**Hand-over after visit: palletizing arm for packing cells**

The customer builds end-of-line packing cells and sells them complete to food, feed and parcel firms. They want a floor-standing four-axis palletizing robot arm under their own colours and expect to take 200 a year. Today they buy arms from abroad and wait months for spares. It is a middle-priced product: cost counts, but a stopped line costs them more.

**What it must do**
- Carry 40 kg, gripper included, out to 1,900 mm from the base axis. Typical load is a 600 x 400 mm carton, its centre up to 300 mm below the tool flange.
- Turn 170 degrees each way at the base at 120 deg/s, and turn the load a full 360 degrees each way at 300 deg/s. The arm's lifting joints should reach 110 deg/s.
- Repeat within 0.5 mm either way.
- Keep the load level within 0.2 degrees wherever the arm goes.
- Run into solid stops, not into itself, if control of the base or the lifting joints fails.

**What it must fit**
- Tool flange to ISO 9409-1-100-6-M8.
- Concrete floor, M20 anchors, within 750 x 750 mm of floor area.
- At most 550 kg with everything that stays between arm and floor.
- Fork trucks with adjustable tines, 100 x 40 mm, move it between cells.
- A separate three-phase cabinet drives it and isn't part of this job. Compressed air and gripper signals must reach the outer end of the arm.

**Where it works**
Dry, dusty halls at 5 to 40 °C, two shifts, inside a fence. Cables wear out first in their experience, so they must be changeable with the arm in place. It must still know its position after a weekend without power.

**Who makes it**
An ordinary mid-sized machine builder: machining, gear cutting, grinding, sheet work, welding and assembly in house, with regular suppliers for castings, forgings, mouldings, extrusions, heat treatment, electronics and catalogue drives.

The designer's answer:

## What 40 kg at 1,900 mm asks for

I put the shoulder axis 232 mm ahead of the waist, then an 815 mm lower arm, an 830 mm forearm and 150 mm from wrist pin to flange axis. With the forearm level, 1,900 mm is reached with the lower arm 32° above horizontal.

Three load cases size the rest; moving masses are my estimates.
- Lower arm horizontal: about 116 kg hangs at the elbow, 116 × 9.81 × 0.815 = 930 N m. The arm itself adds about 90.
- Wrist: load and wrist (57 kg) sit 150 mm ahead of the pin, 84 N m. Braking at 1 g with the load's centre 470 mm below the pin adds 40 × 9.81 × 0.47 = 184. Total 268 N m.
- Waist: the load alone is 40 × 1.9² = 144 kg m². I allow 400 for the stretched arm with its motor's rotor.

## Four choices that fix the layout

| Question | Taken | Weighed against | Why that loses |
|---|---|---|---|
| Keeping the load level | Two slim parallelograms outside the arm, joined by an elbow plate | Toothed belts inside the links | In a forearm tip 78 mm deep a pulley has about 30 mm radius: 268 / 0.03 = 8.9 kN. The links' levers are never under 86 mm: 3.1 kN |
| Driving the forearm | Motor at the shoulder, crank and push rod | Motor and reducer in the elbow | 42 kg more at 815 mm is 336 N m, and the forearm's own moment would come back through the lower arm's drive: about 1,700 N m standing still, where it is rated for 1,470 |
| Turning the waist | Hollow reducer, motor beside it, cables up the middle | Motor on the axis, cables outside | Over 340° a cable round the skirt, 178 mm in radius, needs 1.06 m of slack |
| Arm and forearm | Cast aluminium | Ductile iron | An iron forearm is about 30 kg heavier, another 240 N m at the shoulder |

The two shoulder drives face each other on one axis, the lower arm on the far one and the crank on the near one. There is no balancing spring: the drive holds the arm without one.

## Torque, axis by axis

Output is motor torque × ratio × 0.8, or the reducer's rating if that is less.

| Axis | Needs | Motor and ratio | Gives, rated / peak | Speed at 3,000 rpm |
|---|---|---|---|---|
| Waist | 1,400 N m to reach 120 deg/s in 0.6 s | 14.3 N m, 90/23 × 35.61 = 139 | 1,470 / 3,675 N m | 129 deg/s |
| Lower arm | 1,020 N m, holding | 14.3 N m, 129 | 1,470 / 3,900 N m | 139 deg/s |
| Forearm | under 510 N m, holding | 14.3 N m, 129 | 1,470 / 3,900 N m | 139 deg/s |
| Flange | 60 N m to spin a carton up in 0.15 s | 2.4 N m, 57 | 109 / 320 N m | 316 deg/s |

Nine M12 screws hold each shoulder output by friction: 9 × 50 kN × 0.15 × 0.08 m = 5,400 N m, above the 3,900 peak. The dowel beside them only clocks the joint, so it lies in a slot and doesn't fight the pilot.

At its flattest angle the crank pushes the rod with 3,900 / (0.355 × sin 156°) = 27 kN. The forearm's tail takes it in a fork, with a bearing in each cheek; at the crank's end an overhung pin carries it.

## Nine pivots that must not rattle

Any play shows at the flange, so every linkage pivot has two preloaded taper roller bearings: 32010 at the elbow, 32007 at crank, tail, wrist and elbow plate, 32005 on the levelling links. In forks a shim under the cap sets the preload; in one-sided eyes a ground spacer does. Lip seals run on hardened steel and keep carton dust out.

## Pieces, at 200 robots a year

This volume pays for foundry patterns but not for permanent dies. Castings get 1.2° of draft and machining stock on their main faces.

| Pieces | Material | Process |
|---|---|---|
| Base, turret | Grey cast iron | Sand cast, machined |
| Shoulder adapters | Grey cast iron | Turned |
| Lower arm, forearm, wrist frame | Aluminium A356 | Cored sand castings, T6, bored |
| Crank, push rod, elbow plate, levelling links, stop post | Ductile iron | Sand cast, machined |
| Pivot pins, seal rings, sleeve | 42CrMo4 | Turned, hardened, ground |
| Bearing spacers | 42CrMo4 | Turned, ground to suit |
| Cable guard tube | S235 | Turned, ground |
| Stop pin | 42CrMo4 | Turned |
| Waist gear and pinion | 16MnCr5 | Hobbed, case-hardened, ground |
| Caps, washers, crank stub, tool flange | C45 | Turned |
| Wrist adapter | 6061-T6 | Turned |
| Floor plate, lids, lead plates, bracket | S235 | Cut from plate or sheet; bracket bent |
| Fork pockets | S235 box section | Sawn, drilled |
| Transport strut | S235 flat bar | Sawn, drilled, tapped |

Servos with brakes and absolute encoders, cycloidal reducers, bearings, seals, stop pads and connectors are bought.

## When control fails

Cast teeth on arm and crank strike polyurethane pads 138 mm from the shoulder axis. Peak torque gives 3,900 / 0.138 = 28 kN, or 17 MPa on the crank's single pad. At the arm's front stop gravity adds to it: (3,900 + 1,020) / 0.138 = 36 kN, or 11 MPa on the pair. Two more pads keep the parallelogram from folding flat.

At the waist a sleeved pin meets a post on the foot about 1° past the working range. Peak drive force is 3,675 / 0.202 = 18 kN, which loads the post's 40 × 28 mm root to about 300 MPa in bending, just under the iron's 310 MPa yield. But the 6 mm fillet at the foot raises that by half or more, so the surface there does yield a little at the drive's peak, which ductile iron stands in so rare a blow. The whole root, 117 mm below the blow, gives at 310 × 28 × 40² / (4 × 117) = 30 kN. A full-speed crash bends the post for good, and it is then replaced: it is the fuse for the turret.

## Eleven lines through a turning waist

Power, encoder, gripper, air and earth lines are gripped at the connector box, lie in a loop under the deck and rise through a 62 mm tube. At least 870 mm runs loose, so 170° twists them by 195° a metre; I specify cables for 360. A free conduit carries the wrist's lines to the forearm.

The grip stands on the box's lid and the glands slip out of slots, so the harness comes out through the box with the robot on its floor plate. A cell on a small board keeps the encoders' turn counts without mains.

## Lifting it

The fork pockets end 132 mm ahead of the waist axis. With the arm stretched I estimate the centre of mass 260 mm ahead, and the robot would tip forward off the tines. For the lift a strut of 50 × 20 mm bar therefore locks the lower arm 40° back, screwed between the turret's table and the rear link. With the forearm level, its worst angle there, I put the base's 167 kg on the axis, the 222 kg of turret and drives 150 mm ahead and the arm's 125 kg 10 mm ahead: (222 × 150 + 125 × 10) / 514 = 67 mm. With 40 kg still on the flange, 688 mm ahead, it is 112 mm.

When it isn't fitted, the strut hangs on edge in the near pocket, on the same two screws. It leaves 80 mm beside it and 10 mm below, too little for a tine. Left lying elsewhere it blocks nothing, so it must go straight from one place to the other: onto the arm before the anchors are loosened, and off it once they are tight again, before the drives start. Unanchored, with the arm stretched and 40 kg on it, the robot would fall over: its centre of mass would be (514 × 260 + 40 × 1,900) / 554 = 378 mm ahead, and the floor plate ends at 315.

## Building it

1. Screw the waist reducer under the turret, then the base to the reducer from below. Bolt the base to the floor plate.
2. Join crank and lower arm on their stub and hoist them between the cheeks. Slide in the far reducer, then the near one, which has play in its ring and centres itself on the crank's bearing.
3. Add push rod, forearm, wrist, then the levelling links. In the one-sided eyes both cups are pressed in on the bench, so no press force crosses their rollers.
4. Pull in the harness, grease, and set each zero with an 8 mm gauge pin. Hang the transport strut in its pocket.

## Against the brief

| Target | Verdict |
|---|---|
| 40 kg at 1,900 mm | Met: 1,020 of 1,470 N m at the shoulder |
| ±170°, ±360° | Met; the flange's limit is in software only |
| 120, 110, 300 deg/s | Met: 129, 139 and 316 available |
| ±0.5 mm | To be tested |
| Level within 0.2° | Missed at the rear end. I estimate up to 0.18° with the arm up to 20° back, where the control halts it in work, and 0.33° at 40° back; to be tested |
| Solid stops | Not shown yet, even with the drives limited to the peaks above: what the pads may bear must be had from their maker, and a full-speed crash is to be tested. The waist's post gives way at 30 kN against the drive's 18, which makes only the surface of its foot's fillet yield |
| ISO flange | Met: six M8 on a 100 mm circle, 63 mm centring bore, 8 mm pin hole, 125 mm outside |
| 750 × 750 mm of floor, M20 anchors | Met: 648 × 630 over the fork pockets, 22 mm anchor holes; higher up, the shoulder motors span 970 mm |
| 550 kg | Specified at 514 kg with floor plate and transport strut; to be weighed |
| 100 × 40 mm tines | They fit: openings 130 × 60, with 48 left above the screw heads. The pockets end 132 mm ahead of the waist axis, so the arm must be drawn in for the lift: with the arm out the robot could tip forward. The transport strut locks the lower arm 40° back, where I estimate the centre of mass 67 mm ahead; balance to be tested |
| Air and signals at the arm's end | Missed at the wrist, met as far as the forearm: the outlets sit 250 to 280 mm short of the wrist pin, and the gripper's own lines go on through spare holes in the lead clamps. An air hose and a signal lead must be added through those holes, to outlets on the wrist frame. Their way past the plugs on the forearm's cover and the outlets' place have to be worked out; their bending at the wrist pin is to be tested |
| Cable change in place, position kept | Laid out for; to be tested |
| Dust, 5 to 40 °C, two shifts | To be tested; the life of reducers and pivot bearings must be worked out first |
| Middle price | Not costed; needs suppliers' prices and our own hours |
| Own colours, quick spares | Open: the customer has to name the paint, and we have to settle which spares are stocked |

Two weak spots stay open. The tilt comes from short levers at the rear end of travel and from the flex of the elbow plate and the bowed rear link. In work the control therefore halts the lower arm at 20° back, where I estimate 0.18°; that costs reach close to the base. Longer rear levers or a stiffer plate and link must be worked out, unless the buyer agrees to the halt; we have no answer yet. Only under hand control, to fit the transport strut, does it go on to 40°. And full reach holds only up to a flange height of about 890 mm; at 1,500 mm out it is about 1,320 mm, so tall stacks must stand closer. Whether the cells allow that is also for the buyer to say.

The model that follows doesn't have the wrist outlets yet; they must be in place before we deliver. The travel limit is set in the cabinet, which isn't ours: we hand it over in writing with the arm, and it must be checked before the first carton is lifted.

design.py (build123d, millimetres) builds the pieces and their assembly, and ends with product, the parts list, where each made piece names the folder of its shop programs. Its other words: bodies: what moves as one, the first standing still; joins: how the copies of a body hold; joints: a tree, each at 0 in the pose drawn; loops: pins that close a linkage; couples: gears, screws, belts and cables; cables: drawn only; order: each copy with the way it comes from, and how far; show: about six seconds of the product at work; stands: false if it is held, hung or bolted down; mounted: what a wall, door or bench holds; carries: the load of its use; yearly: how many are made in a year; spec: the ratings, loads, sizes and flows of such a product; drives: what moves each axis; tools: tool points with their payload; unit: two parts of one bought reducer or screw. Part 1 of 4:

FILE: design.py
"""Four-axis palletizing robot, 40 kg payload, 1,900 mm reach.

Base, turret and the pieces of the waist are built upright about the waist axis. Links are built lying down:
x along the link, y across it in the plane of the arm, z along the pivots toward the near side.
"""

import math
from collections import defaultdict, namedtuple
from functools import cache

from build123d import *


def polar(radius, angle, about=(0, 0)):
    return (about[0] + radius * math.cos(math.radians(angle)), about[1] + radius * math.sin(math.radians(angle)))


def circle_of(across, count, start=0, about=(0, 0)):
    return [polar(across / 2, start + 360 * k / count, about) for k in range(count)]


SHOULDER = (232, 527)  # forward of the waist axis, above the floor
ARM, ARM_ANGLE = 815, 110  # also the push rod and the rear link
FOREARM, FOREARM_ANGLE = 830, -7.5  # also the upper link
CRANK = 355  # also the forearm's tail
CRANK_ANGLE = FOREARM_ANGLE + 180
REAR_LEVER = polar(230, 152)  # on turret and elbow plate
FRONT_LEVER = polar(305, 32)  # on elbow plate and wrist frame
TOOL_AHEAD, TOOL_DROP = 150, 170  # the flange's face from the wrist pin
ELBOW = polar(ARM, ARM_ANGLE, SHOULDER)
WRIST = polar(FOREARM, FOREARM_ANGLE, ELBOW)
CRANK_END = polar(CRANK, CRANK_ANGLE, SHOULDER)
TAIL_END = polar(CRANK, CRANK_ANGLE, ELBOW)
LUG, PLATE_REAR, PLATE_FRONT, APEX = [(p[0] + q[0], p[1] + q[1]) for p, q in ((SHOULDER, REAR_LEVER), (ELBOW, REAR_LEVER), (ELBOW, FRONT_LEVER), (WRIST, FRONT_LEVER))]

# ---- Shop standards
DRAFT, BLEND = 1.2, 2.5
STOCK = 3  # on the machined faces of castings
LEAD_IN = 0.8
PLAY = 0.02  # off a pin that slides into an H7 bore
SPIGOT_PLAY = 0.05
JOURNAL_TIGHT, RING_TIGHT, SEAT_TIGHT = 0.015, 0.025, 0.04  # k6 under an inner ring, N7 round a ball bearing, P7 round a taper bearing's cup
PITCH = {3: 0.5, 4: 0.7, 5: 0.8, 6: 1, 8: 1.25, 10: 1.5, 12: 1.75, 16: 2}
TAP_DRILL = {3: 2.5, 4: 3.3, 5: 4.2, 6: 5, 8: 6.8, 10: 8.5, 12: 10.2, 16: 14}
CLEARANCE = {3: 3.4, 4: 4.5, 5: 5.5, 6: 6.6, 8: 9, 10: 11, 12: 13.5, 16: 18}
HEAD = {3: 5.5, 4: 7, 5: 8.5, 6: 10, 8: 13, 10: 16, 12: 18, 16: 24}  # ISO 4762
COUNTERBORE = {4: 8, 5: 10, 6: 11, 8: 15, 12: 20}
DRILL_POINT, TWIST_DRILL_POINT = 140, 118
KEYWAY = {16: (5, 5, 3, 2.3), 28: (8, 7, 4, 3.3)}  # DIN 6885 by shaft: width, height, depth in the shaft, in the hub
DOWEL, DOWEL_L = 12, 36
DOWEL_FLOAT = 1  # beside a pilot or a first dowel, a dowel only clocks: it lies in a slot that points at them, with this much room each way along it and a spigot's play across
PORT, PLUG, PLUG_L, PLUG_THREAD = 7, 8, 8, 12  # grease drains, closed by taper plugs DIN 906 M8x1
ZERO_PIN, NOTCH_L = 8, 10  # each axis is mastered with a gauge pin, which lies in a notch or hole of both its links

# ---- Pivots: two taper roller bearings each, and lip seals
# In a fork they stand far apart, face to face, and a shim under the cap sets the preload. In a one-sided eye they stand back to back on a rib,
# with their load centres 30 (32005) or 39 (32007) apart, and a spacer between the cones, ground to suit, sets it.
# The cages run free between the catalogue's abutments: shoulder at a cone's small end, abut at a cup's back.
Pivot = namedtuple("Pivot", "bearing bore od wide cup shoulder abut rib seal eye cap cap_t circle screw screw_l count bolt bolt_l washer washer_t spigot")
SLIM = Pivot("32005", 25, 47, 15, 11.5, shoulder=30, abut=40, rib=6, seal=(30, 52, 7), eye=37, cap=70, cap_t=7, circle=58, screw=4, screw_l=12, count=4, bolt=8, bolt_l=90, washer=32, washer_t=6, spigot=12)
MAIN = Pivot("32007", 35, 62, 18, 14, shoulder=41, abut=55, rib=8, seal=(45, 68, 8), eye=47, cap=90, cap_t=9, circle=76, screw=5, screw_l=16, count=6, bolt=12, bolt_l=110, washer=41, washer_t=8, spigot=22)
HEAVY = Pivot("32010", 50, 80, 20, 15.5, shoulder=57, abut=72, rib=0, seal=(60, 85, 8), eye=59, cap=112, cap_t=10, circle=96, screw=6, screw_l=16, count=6, bolt=12, bolt_l=0, washer=0, washer_t=0, spigot=0)
SLEEVE_SEAL = (55, HEAVY.abut, 7)  # in the elbow's near cap
GAP = 3  # between the faces of two links
CAP_SPIGOT, SHIM, CAP_WALL = 3, 1, 3  # the spigot's depth includes the shim
BONDED_SEAL = {5: (9, 1), 6: (11, 1), 8: (14, 1)}  # under the heads of small screws that open into grease
LOCK_WASHER = (13, 18, 1.5)  # hardened and serrated, under the M12 of the carriers
LIP = 9  # the room for the seal in a one-sided eye
FORK_RING = 12
PIN_HEAD, NOSE = 6, (3, 0.8)  # length and depth of the lead-in cone on fork pins and seal rings
PIN_SHORT = 0.5  # a pin ends this far inside its last bearing, so that the washer clamps
PIN_THREAD = 32
STUD_THREAD = 27  # under a hollow pin's spigot
LINK_FOOT, LINK_RELIEF = 44, (22, 1)  # the link pin's spigot is a wide foot; the ring round its relief bears the screw's 25 kN on the seat's floor with 23 MPa, and the link's pull adds 14
COLLAR = LIP + GAP
FORK_CENTRE, ELBOW_CENTRE = 42, 52  # half widths of the links between the forks' cheeks


def eye_width(p):
    return CAP_SPIGOT + 2 * p.wide + p.rib + LIP


def fork_face(p, centre):
    return centre + FORK_RING + p.wide + CAP_SPIGOT


FORK_FACE, ELBOW_FACE = fork_face(MAIN, FORK_CENTRE), fork_face(HEAVY, ELBOW_CENTRE)
# Faces of the one-sided pivots, from the middle plane toward the near side
APEX_FACE, UPPER_FACE, LUG_FACE, ROD_FACE, PLATE_FACE = 75, 109, 188, 46, 159
SLIM_STEP, MAIN_STEP = GAP + eye_width(SLIM), GAP + eye_width(MAIN)

Servo = namedtuple("Servo", "frame corner flange body cap cap_l pilot pilot_l circle screw shaft shaft_l collar key_l end_screw plug")
BIG = Servo(frame=150, corner=80, flange=18, body=210, cap=78, cap_l=45, pilot=130, pilot_l=5, circle=180, screw=10, shaft=28, shaft_l=58, collar=8, key_l=40, end_screw=8, plug=30)
SMALL = Servo(frame=90, corner=44, flange=10, body=144, cap=64, cap_l=30, pilot=80, pilot_l=3, circle=100, screw=6, shaft=16, shaft_l=35, collar=5, key_l=20, end_screw=5, plug=18)
# Cycloidal reducers; lengths run from the output face
Reducer = namedtuple("Reducer", "carrier waist length case spigot case_from case_to flange flange_from flange_to circle screw count out_circle out_screw out_count")
WAIST_GEAR = Reducer(230, 230, 108, 270, 270, 12, 84, 310, 45, 72, 290, 10, 12, 170, 12, 9)
ARM_GEAR = Reducer(204, 204, 104, 239, 239, 14, 88, 280, 55, 80, 258, 12, 12, 160, 12, 9)
WRIST_GEAR = Reducer(105, 90, 62, 124, 110, 9, 59, 145, 32, 51, 135, 6, 12, 44, 8, 6)
PILOT = 4  # depth of the recess that centres a carrier
CARRIER_SINK = 22
CARRIER_RINGS = (125, 185)  # O-rings in the shoulder carriers' faces, inside and outside their screws
WAIST_DOWEL, ARM_DOWEL = [[polar(g.out_circle / 2, 180)] for g in (WAIST_GEAR, ARM_GEAR)]  # they are pressed into the carriers, and clock them
ARM_DOWEL_DEEP, WRIST_DOWEL_DEEP = 21, 12  # their blind slots in arm and crank, and in the tool flange
WAIST_RATIO, ARM_RATIO, WRIST_RATIO = 35.61, 129, 57

# ---- Floor plate and base
FLOOR, FLOOR_T = 630, 20
ANCHORS, ANCHOR_D = [(x, y) for x in (-270, 270) for y in (-270, 270)], 22
FOOT, FOOT_CORNER, FOOT_TOP = 440, 45, 42
FOOT_BOLTS = [(i * x, j * y) for x, y in ((197, 140), (150, 156)) for i in (-1, 1) for j in (-1, 1)]
FOOT_DOWELS = [(200, 100), (-200, -100)]  # the foot has a hole for the first and a slot for the second
SPOT_D, SPOT = 30, 1.5
DRUM, DRUM_TOP, DRUM_WALL = 179, 174, 13
DECK_LOW, DECK_HIGH, DECK_BOSS, DECK_BOSS_R, SEAT_R = 86, 100, 80, 102, 126  # inside the base
RIB_T, RIB_LOW = 10, 58
WAIST_FACE = 105
TUBE_BORE, TUBE_D, TUBE_SEAT, TUBE_COLLAR, TUBE_FROM, TUBE_TO = 62, 70, 72, 75, 77, 284  # cable guard
TUBE_TIGHT, TUBE_NOSE, TUBE_BUSH = 0.07, (7, 1.8), (58, 66, 3, 12)  # the bush in each mouth, which passes the plugs: bore, flange, its thickness, length in the tube
DRAIN_WAY, DRAIN_R, DRAIN_Z, DRAIN_RING, DRAIN_BEAD = 30, 104, 96, 10, (24, 108)  # the waist's grease drain, from under the reducer to the drum's side
WEEP_WAY, WEEP_Z, WEEP = 120, 105, 8  # lets water out of the reducer's well
ZERO_WAY, ZERO_R = 270, 177  # the notch across the waist's seam
BOX_BACK, BOX_HALF, BOX_TOP, BOX_FACE = -189, 90, 172, -198
LID, LID_Z, LID_T, GASKET_T, GASKET_SET = (164, 120), 108, 4, 2, 1.6
GASKET_SPACER = 10  # steel rings in the gasket's holes take the screws' force
LID_WINDOW, BOX_ROOM = (132, 102), -170
BOX_THROAT, BOX_WALL = (-147, 122), 8  # the box opens under the deck only, and a wall shuts it off from the reducer's well
BOX_SILL = (-186, 24)  # from here the sill falls to this height, so that the harness's plugs pass under the deck
LID_SCREWS = [(x, y) for x in (-74, 74) for y in (-50, 0, 50)]
GROMMET, GROMMET_AT, GROMMET_LIFT, GROMMET_SCREWS = (126, 18, 12), (0, -37), 60, [(-57, 0), (57, 0)]  # it grips the harness, and stands on the lid, so that it comes out with it
Socket = namedtuple("Socket", "at flange flange_t pitch screw hole shell")
POWER_SOCKET = Socket((-25, -20), 70, 4, 55.5, 4, 59, 63.5)  # MIL-DTL-5015, shell 40
SIGNAL_SOCKET = Socket((33, -28), 44, 3, 35, 3, 35, 36)  # MIL-DTL-26482, shell 24
SOCKETS, SOCKET_BACK, SOCKET_OUT = (POWER_SOCKET, SIGNAL_SOCKET), 14, 20
AIR_INLET, AIR_HOLE, LID_EARTHS = (40, 5), 14, [(20, 8), (59, 8)]  # the first stud has the wire from the base, the second the one to the turret
BOX_EARTH, BOX_EARTH_BOSS = (-10, -14), (14, 2)  # at the back of the box, where a driver reaches it through the window
SITE_EARTH, SITE_EARTH_SPOT, SITE_EARTH_STUD = (-204, 106), 20, (40, 64)  # an M8 stud on a bare spot of the foot, for the site's earth lead alone: its length and top
BOARD, BOARD_AT, BOARD_T, BOARD_CORNER, BOARD_LIFT, BOARD_PLUG = (96, 30), (0, 33), 1.6, 2, 6, (28, 8)
BOARD_CELL, CELL_PEGS = (-13, 4), 8.5  # the cell's holder and its two screws
BOARD_HOLES = [(x, y) for x in (-43, 43) for y in (-10, 10)]
POCKET, POCKET_WALL, POCKET_R, POCKET_L = (140, 70), 5, 10, 300  # EN 10219 section 140 x 70 x 5
POCKET_X, POCKET_Y, POCKET_Z = -18, 254, 47
POCKET_HOLES, POCKET_ROW, POCKET_ACCESS = (-120, -85, 85, 120), 50, 20
# The post, of GJS-450-10, is the stop's fuse: it springs back from the drive's peak of 18 kN, gives at 30 kN and passes on 40 at most. It tapers so that a crash
# at full speed, about 650 J, bends it evenly by some 20 mm; then it is replaced
POST_X, POST_T, POST_Z, POST_TOP = 202, 28, 55, 238
POST_FOOT, POST_ROOT, POST_TIP, POST_SCREWS = (140, 32), 40, 12, (-49, 49)

# ---- Turret
SKIRT, CHAMBER, CHAMBER_TOP = 178, 130, 244
SKIRT_LOW = WAIST_FACE + WAIST_GEAR.flange_to
TABLE_X, TABLE_HALF, TABLE_LOW, TABLE_TOP = (-160, 247), 188, 243, 268
CHEEK_IN, CHEEK_OUT = 166, 185
RING, RING_IN, RING_OUT = 152, 118, TABLE_HALF
OUTPUT = 100  # the shoulder reducers' output faces, from the middle plane
RECESS = ARM_GEAR.flange + 2
CHEEK_FRONT = [(234, 258, 6), (326, 288, -82), (*SHOULDER, RING - 3)]
NEAR_CHEEK = [(-57, 258, 6), *CHEEK_FRONT, (90, 910, -242), (*LUG, 34), (50, 495, 100)]
FAR_CHEEK = [(-4, 258, 6), *CHEEK_FRONT, (75, 400, 68)]
CHEEK_WINDOW = [(28, 326, 14), (168, 326, 22), (178, 374, 16), (130, 404, 30), (48, 382, 24)]
CHEEK_HOLES = [(85, 288), (192, 288), (192, 346)]  # M8; the first two hold the lead plate
TABLE_HOLE = (-136, (TABLE_LOW + TABLE_TOP) / 2)  # M10, in the table's near edge, for the transport strut
LEAD_PLATE, LEAD_PLATE_T = [(58, 276), (206, 276), (206, 300), (128, 300), (128, 376), (58, 376)], 3  # inside each cheek
POWER_GLAND, SIGNAL_GLAND, SHELF_GLAND = (108, 356), (76, 354), (40, 116)  # the last is in the conduit's bracket
GLAND_SLOT = {20: 12, 16: 8}  # by thread: each gland stays on its lead, which goes in from the plate's edge
PAD_CLIP = (-90, 292)  # the screw of the clip for the waist motor's lead, in the far side of its pad
ZERO_HOLE = 175  # behind the shoulder's axis, in cheek and crank: in line when the forearm is level
ZERO_HUBS = 315  # the notches in both hubs meet at this angle when the arm then stands upright
FRONT_WALL = [(221, 260), (236, 260), (238, 320, 60), (298, 385, 4), (283, 391, 4), (223, 325, 70)]
LUG_R, LUG_T = 38, 38
MODULE, WHEEL_TEETH, PINION_TEETH, BACKLASH = 2.5, 90, 23, 0.1
WAIST_MOTOR_ANGLE = 136
WAIST_MOTOR = polar(MODULE * (WHEEL_TEETH + PINION_TEETH) / 2, WAIST_MOTOR_ANGLE)
WAIST_MOTOR_Z, MOTOR_PAD_LOW, PINION_ROOM, PINION_FLOOR = 305, 280, 34, 206
MOTOR_THREAD, MOTOR_RECESS = 15, BIG.pilot_l + 2  # an O-ring lies under the pilot
WHEEL_Z, WHEEL_T, WHEEL_CIRCLE, WHEEL_BORE, WHEEL_SHOULDER = 217, 22, 104, 76, 91
GEAR_BEARING = (85, 110, 13)  # 6817, with C3 clearance, as both rings of the lower one are pressed
WAVE_WASHER = (100, 109.4, 0.8, 3, 4)  # bore, outside, sheet, working height and waves; it takes up the stack over the upper bearing, whose outer ring slides
TUBE_SEAL, SEAL_TOP, CENTRE_HOLE, CENTRE_BOSS, CENTRE_TOP = (70, 90, 10), 271, 80, 60, 276
PINION_Z, PINION_T, PINION_HUB = 216, 24, 44
WAIST_BUMPER, BUMPER, BUMPER_FLAT = (-174, 204), (28, 40, 32), 232  # a pin with a sleeve, which meets the post, on a flat of the skirt that ends at this height
# An M12 draws the pin's collar against the flat and takes the moment, the spigot only the shear: at the post's 40 kN the iron round it bears about 100 MPa
STOP_SPIGOT, STOP_COLLAR, STOP_PIN_SINK, STOP_PIN_THREAD = (25, 14), (52, 10), 12, 43
STOP_RIB, STOP_RIB_R, STOP_RIB_LOW = (24, 32), 120, 193  # inside the skirt, round the thread's end
ARM_RANGE, CRANK_RANGE, OVERRUN = (0, 130), (65, 195), 1.5  # from the forward horizontal; the stops lie OVERRUN beyond, unless they name their own
OPENING = (28, 156)  # between arm and crank
# Cast teeth on the hubs strike pads on a beam between the rings and on a lug of the near ring: 28 kN at the drive's peak, 8 MPa on the arm's pads and 17 on the crank's
# turn is the way that the link strikes, tooth the angle of the tooth's face on the link, depths the pads' middles from the middle plane
# The arm's front pads meet it sooner, so that their stroke ends before the rear link reaches the near adapter
Stop = namedtuple("Stop", "link_angle turn tooth depths overrun", defaults=[OVERRUN])
ARM_STOPS = [Stop(ARM_RANGE[0], -1, -71, (-8, 38), 0.5), Stop(ARM_RANGE[1], 1, 112, (-8, 38))]
CRANK_STOPS = [Stop(CRANK_RANGE[0], -1, -47, (91,)), Stop(CRANK_RANGE[1], 1, 47, (91,))]
STOP_R, STOP_PAD, STOP_PAD_T, STOP_SINK = 138, (40, 44), 25, 21
PAD_STROKE = 3  # degrees: the crank's pad gives 7 mm as it takes an overrun at full speed
TOOTH, ARM_TOOTH_Z, CRANK_TOOTH_Z, TOOTH_RELIEF = [(96, 0), (158, 0, 3), (156, 16, 6), (96, 60)], (-30, 0, 60), (70, 83, 112), 118  # along its face, and behind it
STOP_INSIDE, STOP_LUG, BEAM_FOOT, BEAM_FLOOR = 122, [(110, 0), (159, 0, 2), (159, 12, 6), (112, 72), (80, 44)], (243, 343), 366
# Two more pads keep the parallelogram from folding up or going over centre: both meet the arm's back, this far from its ends
FOLD_PAD, FOLD_BOSS, OPEN_PAD, OPEN_BOSS = (245, 58, 42), (48, 36), (195, 55, 26), (48, 16)  # along, the back's offset, depth
CASE_START = 25  # the first case screw in each ring, seen from outside
GREASE_PORT, GREASE_FACE, GREASE_SPOT = (0, 222), 174, 16
BRACKET_HOLES, BRACKET_Z, BRACKET_T, BRACKET_X, BRACKET_END, BRACKET_TOP = [(44, 434), (72, 434)], 404, 4, (24, 92), 14, 450
EARTH_WAY, EARTH_CLIP, EARTH_LUG, CLIP_SCREW = 250, 112, 156, 11  # on the table: the wire's angle and two radii
ONWARD_EARTH, ONWARD_CLIP = (136, 52), (98, 52 - CLIP_SCREW)  # screws of the lug and the clip of the forearm's earth wire
CONDUIT, CONDUIT_HOLE, CONDUIT_FOOT = 42, 40, (58, 52)

# ---- Shoulder adapters and crank stub
ADAPTER_RIM, ADAPTER_BOSS, ADAPTER_ROOM, ADAPTER_FLOOR, ADAPTER_FACE = 14, 232, 210, 108, 130
ADAPTER_SEAL, ADAPTER_PORTS = (40, 62, 7), [(0, 94), (0, -94)]
# The crank's 6010 has C4 clearance, and its inner ring slides on the stub, clear of the shoulder. The far reducer is piloted by the turret; the near one's case
# has play in its ring, so that it centres itself on this bearing before its screws are tightened
CRANK_BEARING, CRANK_FLOAT = (50, 80, 16), 1
CASE_BORES = {1: ARM_GEAR.case + 0.4, -1: ARM_GEAR.case}  # near and far ring
STUB_FLANGE, STUB_T, STUB_PILOT, STUB_CIRCLE, STUB_SHOULDER, STUB_BORE = 120, 10, 60, 94, 58, 30

# ---- Lower arm: rows of x, front edge, rear edge, far side, near side
HUB, HUB_RIM, ARM_FACE, ARM_EYE = 113, OUTPUT + PILOT, 65, 60
ARM_ROWS = [(0, -104, 92, -95, 62), (110, -113, 74, -95, 63), (190, -115, 60, -88, 64), (290, -116, 56, -70, 65), (380, -117, 55, -65, 65), (540, -117, 55, -65, 65),
            (610, -114, 55, -71, 71), (690, -101, 54, -82, 82), (760, -77, 53, -84, 84), (ARM, -50, 50, -84, 84)]
ARM_EDGE, ARM_WALL = 13, 11
HUB_ROOM, HUB_ROOM_Z, HUB_HOLE = 99, (-68, 36), 110
ARM_WINDOWS, ARM_WINDOW = (150, 322, 512), (96, 70, 18)
ARM_SLOT = [(722, 110), (643, -160), (920, -160), (920, 110)]

# ---- Forearm: rows of x, underside, top, half width
FOREARM_ROWS = [(-CRANK, -40, 42, 72), (-300, -44, 78, 72), (-240, -12, 122, 68), (-175, 16, 160, 56), (-110, 8, 184, 50), (-50, -20, 192, 49), (0, -36, 193, 49), (50, -20, 192, 49),
                (110, 22, 189, 49), (170, 44, 182, 49), (260, 37, 168, 49), (440, -4, 125, 46), (560, -29, 91, 43), (675, -51, 59, 40), (750, -51, 46, 39), (FOREARM, -39, 39, 39)]
FOREARM_EDGE, FOREARM_WALL, FOREARM_ROOM_END = 12, 9, 790
ELBOW_HUMP = [(-76, -40), (76, -40), (0, 92, 46)]  # the metal round the elbow pin, inside the forearm
ELBOW_HUB, TIP, TAIL_SLOT = 60, 44, 86
CORE_HOLES, CORE_HOLE = (230, 480), (90, 50, 20)  # in the underside
CONDUIT_PORT, PORT_PAD, PORT_FACE, PORT_SCREWS, CONDUIT_LEAVES = (150, 120), 78, 62, 60, 175  # on the far side
COVER_AT, COVER, COVER_ANGLE, COVER_FACE, COVER_T, COVER_WINDOW = (590, 20), (140, 68), -13, 50, 3, (112, 44)  # on the far side
COVER_SCREWS = [(x, y) for x in (-63, 63) for y in (-24, 24)]
COVER_AIR, COVER_SOCKET, COVER_EARTH = (-42, 0), (-16, -8), (-14, 14)
Outlet = namedtuple("Outlet", "at plug")
OUTLETS, OUTLET_BACK, OUTLET_REACH, OUTLET_SWIVEL = {"power": Outlet((38, 9), SMALL.plug), "encoder": Outlet((10, -8), 14)}, 13, 24, -20  # A4's short leads plug in here
# A trough in the top takes the wrist motor's head and plug when the forearm points down and back; it nicks the near edge
TROUGH_ROOM, PLUG_NOTCH = 3.5, ((50, 60), 15, (632, 78))  # round the motor, with the crank's pad squeezed by its whole stroke; size, radius and middle

# ---- Crank, push rod, levelling links: outlines run round circles (x, y, radius); a negative radius is hollow
CRANK_WEB, CRANK_WEB_Z, CRANK_BACK = [(0, 0, 92), (CRANK, 0, MAIN.eye + 2)], (72, 83, 94), ARM_FACE + GAP
ROD_WEB, ROD_HALF, ROD_EYE = [(0, 0, 43), (190, -112, -150), (640, -174, -200), (ARM, 0, 40), (680, -108, 200), (105, 2, 100)], 16, 45
REAR_WEB, REAR_Z = [(0, 0, 35), (160, -112, -134), (712, -103, -100), (ARM, 0, 35), (700, -157, 200), (105, -88, 150)], (208, 218, 228)
UPPER_WEB, UPPER_Z = [(0, 0, 35), (100, -141, -120), (FOREARM - 100, -141, -120), (FOREARM, 0, 35), (FOREARM - 100, 141, -120), (100, 141, -120)], (84, 94, 104)
PLATE_WEB, PLATE_Z, PLATE_HUB = [(0, 0, 48), (*FRONT_LEVER, 35), (-10, 408, -300), (*REAR_LEVER, 33)], (124, 133, 142), 51
WEB_EDGE, EYE_BACK = 5, 36

# ---- Transport strut: for a lift it holds the lower arm drawn back, between the table's near edge and the rear link; otherwise it hangs on edge in a fork pocket, and blocks it
STRUT, STRUT_EYE, STRUT_ROW, STRUT_SCREWS = (50, REAR_Z[0] - TABLE_HALF), (200, 40), 25, (-60, 60)  # width and thickness; its hole in the rear link; its place and screws in the pocket
STRUT_L = math.dist(TABLE_HOLE, polar(math.hypot(*STRUT_EYE), ARM_RANGE[1] + math.degrees(math.atan2(STRUT_EYE[1], STRUT_EYE[0])), LUG))  # between its end holes

# ---- Wrist frame, about the wrist pin
FLANGE_D, FLANGE_CIRCLE, FLANGE_THREAD, FLANGE_PILOT, FLANGE_PIN = 125, 100, (8, 16), (63, 6), (8, 10)  # ISO 9409-1-100-6-M8
FLANGE_T, FLANGE_SINK, FLANGE_ACCESS, WRIST_DOWEL, WRIST_DOWEL_AT = 28, 16, 10, (6, 20), [(-39, 0)]
# On the far side a dowelled plate hangs from a pad of the housing; at A4's zero the gauge pin passes through it into a hole in the flange's rim
ZERO_PAD, ZERO_PAD_AT, ZERO_PAD_FACE, ZERO_PLATE_T, ZERO_PLATE_END = (22, 44), (TOOL_AHEAD, -62), 78, 5, 10
ZERO_DOWELS, ZERO_DOWEL_DEEP, FLANGE_ZERO = [(0, 14), (0, -14)], 12, (24, 7)  # the last is the hole's height above the tool face, and its depth
WRIST_FACE = FLANGE_T - TOOL_DROP
CUP_RIM, CUP_D, CUP_FLOOR, CUP_FACE, CUP_SEAL, CUP_PORT = 6, 122, 110, 128, (25, 40, 7), (51, 0)
HOUSING, HOUSING_TOP = 75, -18
HOUSING_LOW = WRIST_FACE + WRIST_GEAR.flange_to + CUP_RIM
FRAME_Z = (50, 61, 72)
FRAME_NEAR = [(0, 0, MAIN.eye - 2), (92, -58, 18), (208, -52, 20), (*FRONT_LEVER, 35)]
FRAME_FAR = [(0, 0, MAIN.eye - 2), (92, -58, 18), (160, -60, 14), (160, -34, 14), (100, 45, -61)]
FRAME_WINDOW = [(50, -18, 30), (186, -18, 8), (231, 138, 18), (58, 36, 20)]
# A4's leads hang in a short loop beside the wrist pin's far cap. A clamp on the forearm and one on the frame keep its flexing from the plugs; each has two holes to spare for the gripper's lines
Clamp = namedtuple("Clamp", "at heading side lift")
FOREARM_CLAMP, WRIST_CLAMP = Clamp((722, 6), -25, FOREARM_ROWS[-1][3], 50), Clamp((100, -42), 5, FRAME_Z[2], 15)
LEAD_CLAMP, CLAMP_SCREWS, CLAMP_SPOT = (14, 38, 28), [(0, -13.5), (0, 13.5)], 12
CLAMP_HOLES = {"A4 power": (5, 8), "A4 encoder": (-5, 8), "air": (5, 20), "gripper": (-5, 20)}


# ======== Shapes that many pieces use
def outline(*corners):
    """A face through corners (x, y) or (x, y, radius)."""
    face = Face(Wire.make_polygon([c[:2] for c in corners]))
    for x, y, radius in (c for c in corners if len(c) > 2):
        face = face.fillet_2d(radius, [face.vertices().sort_by_distance((x, y, 0))[0]])
    return face if face.normal_at().Z > 0 else -face


def belt(circles):
    """A face whose edge runs anticlockwise round circles (x, y, radius) and along their tangents."""
    pairs = list(zip(circles, circles[1:] + circles[:1]))
    ways = [math.degrees(math.atan2(b[1] - a[1], b[0] - a[0]) + math.asin((a[2] - b[2]) / math.dist(a[:2], b[:2]))) - 90 for a, b in pairs]
    edges = []
    for k, (a, b) in enumerate(pairs):
        sweep = (ways[k] - ways[k - 1]) % 360 - 360 * (a[2] < 0)
        edges.append(Edge.make_three_point_arc(*(polar(a[2], ways[k - 1] + sweep * f, a) for f in (0, 0.5, 1))))
        edges.append(Edge.make_line(polar(a[2], ways[k], a), polar(b[2], ways[k], b)))
    return Face(Wire(edges))


def tile(size, radius, at=(0, 0), angle=0):
    return Pos(*at) * Rot(0, 0, angle) * outline(*[(i * size[0] / 2, j * size[1] / 2, radius) for i, j in ((-1, -1), (1, -1), (1, 1), (-1, 1))])


def turned(*corners):
    """The solid that corners (r, z) or (r, z, radius) sweep about z."""
    return Solid.revolve(Plane.XZ * outline(*corners), 360, Axis.Z)


def rod(d, low, high, at=(0, 0)):
    return Solid.make_cylinder(d / 2, high - low, Plane((*at, low)))


def prism(face, low, high):
    return Solid.extrude(Pos(0, 0, low) * face, (0, 0, high - low))


def drafted(face, high, edge=0):
    """A face drawn up from z = 0 with draft, its top edges rounded."""
    with BuildPart() as half:
        extrude(face, high, taper=DRAFT)
        if edge:
            fillet(half.edges().group_by(Axis.Z)[-1], edge)
    return half.part


def disc(radius, at=(0, 0)):
    return Pos(*at) * Face(Wire.make_circle(radius))


def web(face, heights, edge=WEB_EDGE):
    """A cast plate (low, parting, high) with draft to both sides."""
    low, mid, high = heights
    return Pos(0, 0, mid) * (drafted(face, high - mid, edge) + drafted(face, mid - low, edge).mirror(Plane.XY))


def boss(at, radius, low, mid, high, edge=0):
    """A round cast boss with draft to both sides of its parting."""
    slope, rounded = math.tan(math.radians(DRAFT)), (edge,) if edge else ()
    return Pos(*at) * turned((0, low), (radius - slope * (mid - low), low, *rounded), (radius, mid), (radius - slope * (high - mid), high, *rounded), (0, high))


def resampled(rows, count):
    """Rows at even steps, on curves that pass through the given ones and never overshoot them."""
    rates = [[(v - u) / (b[0] - a[0]) for u, v in zip(a, b)] for a, b in zip(rows, rows[1:])]
    slopes = [rates[0], *([2 * p * q / (p + q) if p * q > 0 else 0 for p, q in zip(a, b)] for a, b in zip(rates, rates[1:])), rates[-1]]
    out = []
    for i in range(count):
        x = rows[0][0] + (rows[-1][0] - rows[0][0]) * i / (count - 1)
        k = min(max(j for j, r in enumerate(rows) if r[0] <= x + 1e-9), len(rows) - 2)
        h = rows[k + 1][0] - rows[k][0]
        t = (x - rows[k][0]) / h
        out.append([(1 + 2 * t) * (1 - t) ** 2 * a + t * (1 - t) ** 2 * h * p + t * t * (3 - 2 * t) * b + t * t * (t - 1) * h * q for a, b, p, q in zip(rows[k], rows[k + 1], slopes[k], slopes[k + 1])])
    return out


def beam(rows, edge):
    """A cast box beam through rows (x, y0, y1, z0, z1), parted at z = 0."""
    slope, sections = 1.4 * math.tan(math.radians(DRAFT)), []
    for x, y0, y1, z0, z1 in rows:
        face = outline((y0, 0), (y0 - slope * z0, z0, edge), (y1 + slope * z0, z0, edge), (y1, 0), (y1 - slope * z1, z1, edge), (y0 + slope * z1, z1, edge))
        sections.append(Plane.YZ.offset(x) * face.outer_wire())
    return Solid.make_loft(sections)


def inside_of(rows, wall):
    """The rows of a beam's hollow."""
    out = []
    for before, (x, y0, y1, z0, z1), after in zip(rows[:1] + rows, rows, rows[1:] + rows[-1:]):
        lean = [math.hypot(1, (after[i] - before[i]) / (after[0] - before[0])) for i in (1, 2)]
        out.append((x, y0 + wall * lean[0], y1 - wall * lean[1], z0 + wall, z1 - wall))
    return out


def steps(start, *lengths, edge=0.5, hollow=False):
    """Corners (r, z) of a shaft, or of a bore, that runs up from start through lengths (d, end); its proud edges are chamfered."""
    sharp, z, way = [], start, -1 if hollow else 1
    for d, end in lengths:
        sharp += [(d / 2, z), (d / 2, end)]
        z = end
    corners = []
    for k, (r, z) in enumerate(sharp):
        beside = k + 1 if k % 2 else k - 1
        if 0 <= beside < len(sharp) and way * (r - sharp[beside][0]) < 0:
            corners.append((r, z))
        else:
            pair = [(r - way * edge, z), (r, z + (-edge if k % 2 else edge))]
            corners += pair[::-1] if k % 2 else pair
    return corners


def nosed(corners, long, deep):
    """A shaft's corners, with a lead-in cone in place of the last chamfer."""
    r, end = corners[-2][0], corners[-1][1]
    return [*corners[:-2], (r, end - long), (r - deep, end)]


def spun(corners):
    return turned((0, corners[0][1]), *corners, (0, corners[-1][1]))


def blind(d, depth, floor):
    """Corners of a flat-floored bore that opens at the height depth + floor."""
    return [(d / 2, floor), (d / 2, floor + depth - LEAD_IN), (d / 2 + LEAD_IN, floor + depth)]


def drill_depth(m, depth):
    return depth + math.ceil(2 * PITCH[m])


def drilled(d, depth, tip=DRILL_POINT):
    return turned((0, 0), (d / 2, 0), (d / 2, -depth), (0, -depth - d / 2 / math.tan(math.radians(tip / 2))))


@cache
def tapped(m, depth):
    """A blind tapped hole down from z = 0."""
    return drilled(TAP_DRILL[m], drill_depth(m, depth)) + rod(m, -depth, 0)


def counterbored(m, sink, depth):
    return rod(CLEARANCE[m], -depth, 0) + rod(COUNTERBORE[m], -sink, 0)


def zero_notch(radius, way, low):
    """In a rim, for the gauge pin, whose axis lies at this radius."""
    half = ZERO_PIN / 2
    mouth = outline((radius, -half), (radius + ZERO_PIN, -half), (radius + ZERO_PIN, half), (radius, half))
    return Rot(0, 0, way) * (rod(ZERO_PIN, low, low + NOTCH_L, (radius, 0)) + prism(mouth, low, low + NOTCH_L))


def slot_ends(at):
    """The centres of a dowel's slot, on the line to the origin."""
    return circle_of(2 * DOWEL_FLOAT, 2, math.degrees(math.atan2(at[1], at[0])), at)


def dowel_slot(d, low, high, at):
    return prism(belt([(*end, (d + SPIGOT_PLAY) / 2) for end in slot_ends(at)]), low, high)


def sunk_head(m):
    return 2.24 * m  # ISO 10642


def countersunk(m, depth):
    return turned((0, 0), (sunk_head(m) / 2, 0), (CLEARANCE[m] / 2, (CLEARANCE[m] - sunk_head(m)) / 2), (CLEARANCE[m] / 2, -depth), (0, -depth))


def pattern(tool, points=((0, 0),), z=0, on=Location()):
    return [on * Pos(x, y, z) * tool for x, y in points]


def cut(tool, points=((0, 0),), z=0, on=Location()):
    """Takes a tool out of the part in hand at each point of a plane."""
    add(pattern(tool, points, z, on), mode=Mode.SUBTRACT)


def blend(casting, shapes, radius=BLEND, only=lambda edge: True):
    """Adds bosses, pads or walls to the casting in hand, with a fillet where they meet it."""
    add(shapes)
    fillet(casting.edges(Select.NEW).filter_by(only), radius)


def square_of(side, about=(0, 0)):
    return circle_of(side * math.sqrt(2), 4, 45, about)


FLIP = Rot(180, 0, 0)
NEAR = Rot(90, 0, 0)  # lays x, y into the plane of the arm, z toward the near side
UPRIGHT = Rot(-90, 0, 0)  # stands z up again, inside a link


def near(at, depth=0, angle=0):
    return NEAR * Pos(*at, depth) * Rot(0, 0, angle)


def far(at, depth=0, angle=0):
    return near(at, -depth, angle) * FLIP


# ======== The seats of the pivots
def cap_holes(p):
    return circle_of(p.circle, p.count, 180 / p.count)


def cap_thread(p):
    return p.screw_l - 1


def cap_sink(p):
    return p.screw + 0.4


@cache
def eye_seat(p):
    """Down from the cap's face: a cup on each side of the rib, and the seal on a shoulder at the back."""
    (_, seal, seal_t), cup, back = p.seal, p.od - SEAT_TIGHT, Pos(0, 0, -eye_width(p)) * FLIP
    with BuildPart() as seat:
        add(rod(p.abut, -eye_width(p), 0))
        add(spun(blind(cup, CAP_SPIGOT + p.wide, -CAP_SPIGOT - p.wide)))
        add([back * spun(blind(seal, seal_t, -seal_t)), back * spun(blind(cup, LIP + p.wide - seal_t, -LIP - p.wide))])
        with Locations(*cap_holes(p)):
            add(tapped(p.screw, cap_thread(p)))
    return seat.part


@cache
def fork_seat(p, face):
    """One bore in line through both cheeks, with each seal's counterbore on the inside and the holes of both caps."""
    (_, seal, seal_t), inside = p.seal, face - CAP_SPIGOT - p.wide - FORK_RING + GAP
    with BuildPart() as seat:
        add(spun(steps(-face, (p.od - SEAT_TIGHT, face), edge=LEAD_IN, hollow=True)))
        add([side * spun(blind(seal, seal_t, -inside - seal_t)) for side in (Location(), FLIP)])
        add([side * Pos(x, y, face) * tapped(p.screw, cap_thread(p)) for side in (Location(), FLIP) for x, y in cap_holes(p)])
    return seat.part


def spigot_seat(p):
    """Diameter and floor. The link pin stands on its foot, the crank pin on its collar."""
    return (LINK_FOOT, -p.spigot) if p is SLIM else (p.bore, -p.spigot - 1)


def pin_seat(p, through=0):
    """The bore for a hollow pin's spigot and the thread for its screw, down from the face."""
    d, floor = spigot_seat(p)
    return spun(blind(d, -floor, floor)) + (rod(p.bolt, -through, floor) if through else Pos(0, 0, floor) * tapped(p.bolt, STUD_THREAD))


def pin_bore(p, half):
    return spun(steps(-half, (p.bore, half), edge=LEAD_IN, hollow=True))


# ======== Castings. Each *_casting() is the raw piece; stock is what its machined faces get on top
BACK = Location(Plane((BOX_FACE, 0, LID_Z), x_dir=(0, -1, 0), z_dir=(-1, 0, 0)))  # the connector box's face
ON_BOX_EARTH = BACK * Pos(*BOX_EARTH, BOX_FACE - BOX_THROAT[0] + BOX_EARTH_BOSS[1])
POCKET_SCREWS = [(POCKET_X + x, side * (POCKET_Y - POCKET_ROW)) for x in POCKET_HOLES for side in (-1, 1)]
POCKET_PADS, POCKET_PAD = [(POCKET_X + i * sum(POCKET_HOLES[2:]) / 2, j * (POCKET_Y - POCKET_ROW - 2)) for i in (-1, 1) for j in (-1, 1)], (66, 28)
POST_PAD, POST_THREADS = (POST_FOOT[0] + 4, POST_T), [(POST_X, y) for y in POST_SCREWS]


def on_drum(way, z):
    """On the drum's drafted side, z outward."""
    return Rot(0, 0, way) * Pos(DRUM - (z - FOOT_TOP + 4) * math.tan(math.radians(DRAFT)), 0, z) * Rot(0, 90, 0)


ON_DRAIN, ON_WEEP, DRAIN_DEEP, WEEP_DEEP = on_drum(DRAIN_WAY, DRAIN_Z), on_drum(WEEP_WAY, WEEP_Z), DRUM - DRAIN_R + 1, 2 * DRUM_WALL + 2


def foot_outline():
    a, b = FOOT / 2, FOOT / 2 - FOOT_CORNER
    return outline(*[(x, y, 20) for x, y in ((a, -b), (a, b), (b, a), (-b, a), (-a, b), (-a, -b), (-b, -a), (b, -a))])


def base_hollows(stock=0):
    """The room under the deck, and the window of the connector box."""
    wall, (throat_x, throat_z) = DRUM - DRUM_WALL, BOX_THROAT
    high = throat_z - LID_Z + LID_WINDOW[1] / 2
    with BuildPart() as room:
        add(turned((0, FLOOR_T - stock), (wall, FLOOR_T - stock), (wall - 2, DECK_LOW, 8), (DECK_BOSS_R + 6, DECK_LOW), (DECK_BOSS_R, DECK_BOSS), (0, DECK_BOSS)))
        if stock:
            cut(rod(2 * DECK_BOSS_R, DECK_BOSS - stock, DECK_BOSS))
        rib = outline((DECK_BOSS_R + 1, DECK_BOSS + 3), (wall + 2, RIB_LOW), (wall + 2, DECK_HIGH), (DECK_BOSS_R + 1, DECK_HIGH))
        add([Rot(0, 0, a) * NEAR * prism(rib, -RIB_T / 2, RIB_T / 2) for a in range(30, 360, 60)], mode=Mode.SUBTRACT)
        add(BACK * prism(tile(LID_WINDOW, 10), BOX_FACE - BOX_ROOM, stock + 1))
        add(BACK * prism(tile((LID_WINDOW[0], high), 10, (0, (high - LID_WINDOW[1]) / 2)), BOX_FACE - throat_x, 0))
        sill, half = LID_Z - LID_WINDOW[1] / 2, LID_WINDOW[0] / 2 - 10
        add(NEAR * prism(outline((BOX_SILL[0], sill), (throat_x, BOX_SILL[1]), (throat_x, sill)), -half, half))
        cut(rod(BOX_EARTH_BOSS[0], -BOX_EARTH_BOSS[1], stock), on=ON_BOX_EARTH)
    return room.part


def base_casting(stock=0):
    slope = math.tan(math.radians(DRAFT))
    wall = DRUM - DRUM_WALL - 2
    with BuildPart() as base:
        add(Pos(0, 0, FLOOR_T) * drafted(foot_outline(), FOOT_TOP - FLOOR_T, 3))
        if stock:
            add(prism(foot_outline(), FLOOR_T - stock, FLOOR_T))
        drum = turned((0, FOOT_TOP - 4), (DRUM, FOOT_TOP - 4), (DRUM - slope * (DRUM_TOP - FOOT_TOP + 4), DRUM_TOP, 3), (0, DRUM_TOP))
        box = Pos(0, 0, FOOT_TOP - 4) * drafted(tile((70, 2 * BOX_HALF), 8, (BOX_BACK + 33, 0)), BOX_TOP - FOOT_TOP + 4, 4)
        blend(base, drum + box, 5)
        add(BACK * prism(tile(LID, 8), -12, stock))
        pads = [(tile(POST_PAD, 8, (POST_X, 0), 90), POST_Z), *((tile(POCKET_PAD, 8, at), POCKET_Z) for at in POCKET_PADS)]
        add([Pos(0, 0, FOOT_TOP - 4) * drafted(pad, z - FOOT_TOP + 4 + stock) for pad, z in pads])
        well = turned((0, WAIST_FACE + PILOT + stock), (SEAT_R - stock / 9, WAIST_FACE + PILOT + stock), (SEAT_R + 1, DECK_HIGH, 4), (wall - 3, DECK_HIGH, 8), (wall, DRUM_TOP + 1), (0, DRUM_TOP + 1))
        hood = drafted(tile((60, LID_WINDOW[0] + 2 * BOX_WALL + 2), 8, (BOX_THROAT[0] + BOX_WALL + 1 - 30, 0)), BOX_THROAT[1] + BOX_WALL - DECK_HIGH + 2, 4)
        bead = Rot(0, 0, DRAIN_WAY) * drafted(tile((60, DRAIN_BEAD[0]), 6, ((SEAT_R + wall) / 2, 0)), DRAIN_BEAD[1] - DECK_HIGH + 2, 4)
        cut(well - [Pos(0, 0, DECK_HIGH - 2) * hood, Pos(0, 0, DECK_HIGH - 2) * bead])
        cut(base_hollows(stock))
    return base.part

def make_base():
    with BuildPart() as base:
        add(base_casting())
        cut(spun(blind(WAIST_GEAR.carrier, PILOT, WAIST_FACE)))
        cut(spun(steps(DECK_BOSS, (TUBE_SEAT, WAIST_FACE), edge=LEAD_IN, hollow=True)))
        cut(rod(CLEARANCE[12], DECK_BOSS, WAIST_FACE), circle_of(WAIST_GEAR.out_circle, WAIST_GEAR.out_count))
        cut(rod(CLEARANCE[16], FLOOR_T, FOOT_TOP) + rod(SPOT_D, FOOT_TOP - SPOT, FOOT_TOP + 2), FOOT_BOLTS)
        cut(rod(DOWEL, FLOOR_T, FOOT_TOP, FOOT_DOWELS[0]))
        cut(dowel_slot(DOWEL, FLOOR_T, FOOT_TOP, FOOT_DOWELS[1]))
        cut(rod(12, FLOOR_T, POCKET_Z), POCKET_SCREWS)
        cut(rod(16, FLOOR_T, POST_Z), POST_THREADS)
        cut(rod(DOWEL, FLOOR_T, POST_Z), [(POST_X, 0)])
        cut(dowel_slot(DOWEL, DECK_BOSS, WAIST_FACE, *WAIST_DOWEL))
        cut(rod(8, FLOOR_T, FOOT_TOP) + rod(SITE_EARTH_SPOT, FOOT_TOP - SPOT, FOOT_TOP + 2), [SITE_EARTH])
        cut(drilled(PORT, WAIST_FACE - DRAIN_Z), [polar(DRAIN_R, DRAIN_WAY)], WAIST_FACE)
        cut(drilled(PORT, DRAIN_DEEP, TWIST_DRILL_POINT) + rod(PORT, 0, 1) + rod(PLUG, -PLUG_THREAD, 1), on=ON_DRAIN)
        cut(rod(WEEP, -WEEP_DEEP, 1), on=ON_WEEP)
        cut(zero_notch(ZERO_R, ZERO_WAY, DRUM_TOP - NOTCH_L))
        cut(tapped(5, 10), on=ON_BOX_EARTH)
        cut(tapped(5, 12), LID_SCREWS, on=BACK)
    return base.part


POST_HIGH = POST_TOP - POST_Z
POST_SOLE = Location(Plane((0, 0, 0), x_dir=(0, 1, 0), z_dir=(1, 0, 0)))  # z up the post


def post_casting(stock=STOCK):
    """Lying down: x up the post, y the way the turret strikes it."""
    wide, high = POST_FOOT
    half = [(-stock, wide / 2, 3), (high, wide / 2, 5), (high, POST_ROOT / 2, 6), (POST_HIGH, POST_TIP / 2, 4)]
    return web(outline(*[(x, -y, r) for x, y, r in half], *half[::-1]), (-POST_T / 2, 0, POST_T / 2), 2)


def make_stop_post():
    with BuildPart() as post:
        add(post_casting())
        split(bisect_by=Plane.YZ)
        cut(rod(CLEARANCE[16], 0, POST_FOOT[1]) + rod(SPOT_D, POST_FOOT[1] - SPOT, POST_FOOT[1] + 1), [(y, 0) for y in POST_SCREWS], on=POST_SOLE)
        cut(drilled(DOWEL, DOWEL_L / 2 + 2, TWIST_DRILL_POINT), on=POST_SOLE * FLIP)
    return post.part


CASE_SEAT, CASE_THREAD, PAD_THREAD = OUTPUT + ARM_GEAR.flange_from, 25, 10
WAIST_SEAT = WAIST_FACE + WAIST_GEAR.case_to + 2
WAIST_SCREWS = circle_of(WAIST_GEAR.circle, WAIST_GEAR.count, 15)
REAR = Location(Plane((WAIST_BUMPER[0], 0, WAIST_BUMPER[1]), x_dir=(0, -1, 0), z_dir=(-1, 0, 0)))
ON_PAD = Pos(PAD_CLIP[0], WAIST_MOTOR[1] + BIG.frame / 2, PAD_CLIP[1]) * UPRIGHT
WAVE_SEAT = CHAMBER_TOP + GEAR_BEARING[2] + WAVE_WASHER[3]
EARTH_SCREWS = [polar(EARTH_LUG, EARTH_WAY), polar(CLIP_SCREW, EARTH_WAY + 90, polar(EARTH_CLIP, EARTH_WAY)), ONWARD_EARTH, ONWARD_CLIP]


def ring_holes(side):
    """The case screws of the near (1) or far (-1) ring, in the plane of the arm."""
    return circle_of(ARM_GEAR.circle, ARM_GEAR.count, side * CASE_START, SHOULDER)


def stop_frame(s):
    """In the plane of the arm, on the shoulder's axis: x along the tooth's face as it strikes."""
    return Pos(*SHOULDER) * Rot(0, 0, s.link_angle + s.turn * s.overrun + s.tooth)


def on_seat(s, along, behind=0):
    return tuple((stop_frame(s) * Pos(along, s.turn * (STOP_PAD_T + behind))).position)[:2]


# The middle of each pad's seat, z toward the tooth
PAD_PLACES = [NEAR * stop_frame(s) * Location(Plane((STOP_R, s.turn * STOP_PAD_T, depth), x_dir=(1, 0, 0), z_dir=(0, -s.turn, 0))) for s in ARM_STOPS + CRANK_STOPS for depth in s.depths]
LUG_EDGE = CRANK_STOPS[0].depths[0] - STOP_PAD[1] / 2


def stop_seats():
    """The beam between the rings, which stands on the front wall, and the lug of the near ring."""
    (front, rear), inside, outer, end = ARM_STOPS, disc(STOP_INSIDE, SHOULDER), STOP_R + STOP_PAD[0] / 2, RING_IN + 5
    section = outline(on_seat(rear, HUB), (*on_seat(rear, outer + 3), 3), BEAM_FOOT, on_seat(front, outer + 10), on_seat(front, HUB))
    lug = outline(*[(*on_seat(CRANK_STOPS[0], x, y), *radius) for x, y, *radius in STOP_LUG])
    return [NEAR * prism((section - inside).face(), -end, end), NEAR * prism((lug - inside).face(), LUG_EDGE, end)]


def tooth_way():
    """The gap in the front wall's top, through which the arm's tooth reaches its pads."""
    (x0, z0), (x1, z1) = (on_seat(ARM_STOPS[0], along) for along in (HUB, STOP_INSIDE + 6))
    foot = x0 + (x1 - x0) * (BEAM_FLOOR - z0) / (z1 - z0)
    return NEAR * prism(outline((x1, z1), (foot, BEAM_FLOOR, 2), (foot + 60, BEAM_FLOOR), (foot + 60, z1)), ARM_TOOTH_Z[0] - 4, ARM_TOOTH_Z[2] + 4)


def tooth(s, heights):
    return Rot(0, 0, s.tooth) * web(outline(*[(x, -s.turn * y, *radius) for x, y, *radius in TOOTH[::-s.turn]]), heights, 2)


def gear_chamber(stock=0):
    """The waist's grease chamber as it is cored."""
    with BuildPart() as room:
        add(turned((0, SKIRT_LOW - stock), (CHAMBER + 1, SKIRT_LOW - stock), (CHAMBER, CHAMBER_TOP, 6), (CENTRE_HOLE / 2, CHAMBER_TOP), (CENTRE_HOLE / 2, CENTRE_TOP + 1), (0, CENTRE_TOP + 1)))
        add(Pos(*WAIST_MOTOR) * turned((0, PINION_FLOOR), (PINION_ROOM, PINION_FLOOR, 4), (PINION_ROOM, WAIST_MOTOR_Z + stock), (0, WAIST_MOTOR_Z + stock)))
        cut(prism(tile(STOP_RIB, 6, (-STOP_RIB_R - STOP_RIB[0] / 2, 0)), STOP_RIB_LOW, CHAMBER_TOP))
    return room.part


def cheek(circles):
    """A cheek of the turret with its ring, outer face up."""
    slope = math.tan(math.radians(DRAFT))
    cored, recess, floor = ARM_GEAR.case / 2 - STOCK, RECESS / 2 - STOCK, CASE_SEAT + STOCK
    with BuildPart() as part:
        add(Pos(0, 0, CHEEK_IN) * drafted(belt(circles), CHEEK_OUT - CHEEK_IN, 5))
        blend(part, boss(SHOULDER, RING, RING_IN, CHEEK_IN + 1, RING_OUT, 3), 4, lambda edge: edge.center().Z < CHEEK_IN + 0.1)
        cut(Pos(*SHOULDER) * turned((0, RING_IN), (cored - 1, RING_IN), (cored, floor), (recess, floor), (recess + 40 * slope, RING_OUT), (0, RING_OUT)))
        cut(Pos(0, 0, CHEEK_OUT + 1) * drafted(outline(*CHEEK_WINDOW), CHEEK_OUT - CHEEK_IN + 2).mirror(Plane.XY))
    return part.part


def turret_casting(stock=0):
    (x0, x1), top = TABLE_X, WAIST_MOTOR_Z + stock
    with BuildPart() as turret:
        add(prism(tile((x1 - x0, 2 * TABLE_HALF), 10, ((x0 + x1) / 2, 0)), TABLE_LOW, TABLE_TOP))
        fillet(turret.edges().group_by(Axis.Z)[0] + turret.edges().group_by(Axis.Z)[-1], 2)
        blend(turret, rod(2 * SKIRT, SKIRT_LOW - stock, TABLE_LOW + 6), 4)
        add(Pos(*WAIST_MOTOR) * turned((0, PINION_FLOOR - 9), (PINION_ROOM + 8, PINION_FLOOR - 9, 10), (PINION_ROOM + 8, TABLE_LOW + 3), (0, TABLE_LOW + 3)))
        blend(turret, turned((0, TABLE_TOP - 1), (CENTRE_BOSS + 8, TABLE_TOP - 1), (CENTRE_BOSS, CENTRE_TOP, 4), (0, CENTRE_TOP)), 4)
        loft([Pos(0, 0, z) * tile((side, side), 8, WAIST_MOTOR) for side, z in ((106, TABLE_TOP - 4), (BIG.frame, MOTOR_PAD_LOW), (BIG.frame, top))], ruled=True)
        add([NEAR * cheek(NEAR_CHEEK), NEAR * cheek(FAR_CHEEK).mirror(Plane.XY), NEAR * prism(outline(*FRONT_WALL), -CHEEK_IN - 1, CHEEK_IN + 1)])
        fillet(turret.edges(Select.NEW).filter_by(lambda edge: abs(edge.center().Y) < CHEEK_IN + 0.1 and abs(edge.center().Z - TABLE_TOP) < 0.1), 4)
        blend(turret, NEAR * boss(LUG, LUG_R, LUG_FACE - LUG_T, CHEEK_IN + 2, LUG_FACE + stock))
        add(stop_seats())
        cut(tooth_way())
        cut(gear_chamber(stock))
    return turret.part


def make_turret():
    with BuildPart() as turret:
        add(turret_casting())
        cut(FLIP * spun(blind(WAIST_GEAR.case, WAIST_SEAT - SKIRT_LOW, -WAIST_SEAT)))
        cut(FLIP * spun(blind(GEAR_BEARING[1] + PLAY, WAVE_SEAT - CHAMBER_TOP, -WAVE_SEAT)))
        cut(FLIP * spun(blind(TUBE_SEAL[1], SEAL_TOP - WAVE_SEAT, -SEAL_TOP)))
        cut(zero_notch(ZERO_R, ZERO_WAY, SKIRT_LOW))
        cut(FLIP * tapped(10, 21), WAIST_SCREWS, SKIRT_LOW)
        cut(spun(blind(BIG.pilot, MOTOR_RECESS, WAIST_MOTOR_Z - MOTOR_RECESS)), [WAIST_MOTOR])
        cut(tapped(10, MOTOR_THREAD), circle_of(BIG.circle, 4, 45, WAIST_MOTOR), WAIST_MOTOR_Z)
        for side in (1, -1):
            cut(spun(blind(CASE_BORES[side], CASE_SEAT - RING_IN, RING_IN)) + rod(RECESS, CASE_SEAT, RING_OUT), on=near(SHOULDER) if side > 0 else far(SHOULDER))
            cut(tapped(12, CASE_THREAD) if side > 0 else FLIP * tapped(12, CASE_THREAD), ring_holes(side), side * CASE_SEAT, NEAR)
            cut(rod(8, *sorted((side * CHEEK_IN, side * CHEEK_OUT))), CHEEK_HOLES, on=NEAR)
        cut(pin_seat(SLIM, LUG_T), [LUG], LUG_FACE, NEAR)
        cut(rod(8, -CHEEK_OUT, -CHEEK_IN), BRACKET_HOLES, on=NEAR)
        cut(tapped(10, 18), [TABLE_HOLE], TABLE_HALF, NEAR)
        cut(rod(ZERO_PIN, CHEEK_IN, CHEEK_OUT), [polar(ZERO_HOLE, 180, SHOULDER)], on=NEAR)
        cut(NEAR * prism(outline((-SKIRT - 1, SKIRT_LOW), (WAIST_BUMPER[0], SKIRT_LOW), (WAIST_BUMPER[0], BUMPER_FLAT), (-SKIRT - 1, BUMPER_FLAT)), -STOP_COLLAR[0], STOP_COLLAR[0]))
        cut(drilled(STOP_SPIGOT[0], STOP_SPIGOT[1] + 1, TWIST_DRILL_POINT) + tapped(12, STOP_PIN_THREAD), on=REAR)
        add([place * tapped(6, PAD_THREAD) for place in PAD_PLACES], mode=Mode.SUBTRACT)
        cut(tapped(5, 10), EARTH_SCREWS, TABLE_TOP)
        cut(tapped(5, 10), on=ON_PAD)
        cut(FLIP * (rod(TAP_DRILL[6], CHAMBER - GREASE_FACE - 4, 0) + rod(6, -10, 0) + rod(GREASE_SPOT, 0, 6)), [GREASE_PORT], -GREASE_FACE, NEAR)
    return turret.part


CARRIER_SCREWS = circle_of(ARM_GEAR.out_circle, ARM_GEAR.out_count)


@cache
def arm_room():
    """The lower arm's hollow, from the hub to under the fork."""
    rows = [(x, y0, y1, max(z0, HUB_ROOM_Z[0] + 4), z1) for x, y0, y1, z0, z1 in inside_of(resampled(ARM_ROWS, 24), ARM_WALL)]
    rows = [(x, y0, y1, z0, min(z1, HUB_ROOM_Z[1] - 4 + max(x - 70, 0) / 4)) for x, y0, y1, z0, z1 in rows]
    under_fork = Pos(-ARM_WALL - 2, 0) * prism(outline(*ARM_SLOT), -ELBOW_FACE, ELBOW_FACE)
    return beam(rows, 8) - under_fork + boss((0, 0), HUB_ROOM, HUB_ROOM_Z[0], 0, HUB_ROOM_Z[1], 8)


def arm_windows():
    return [Pos(x, -90) * NEAR * prism(tile(ARM_WINDOW[:2], ARM_WINDOW[2]), 0, 70) for x in ARM_WINDOWS]


def fork_slot(face, half):
    with BuildPart() as slot:
        add(prism(face, -half, half))
        fillet(slot.edges().group_by(Axis.Z)[0] + slot.edges().group_by(Axis.Z)[-1], 8)
    return slot.part


def arm_slot():
    return fork_slot(outline(*ARM_SLOT), ELBOW_CENTRE + GAP)


def lower_arm_body(stock=0):
    with BuildPart() as arm:
        add(beam(resampled(ARM_ROWS, 24), ARM_EDGE))
        blend(arm, [boss((0, 0), HUB, -HUB_RIM - stock, 0, ARM_FACE + stock), boss((ARM, 0), ARM_EYE, -ELBOW_FACE - stock, 0, ELBOW_FACE + stock)])
        add([tooth(s, ARM_TOOTH_Z) for s in ARM_STOPS])
    return arm.part
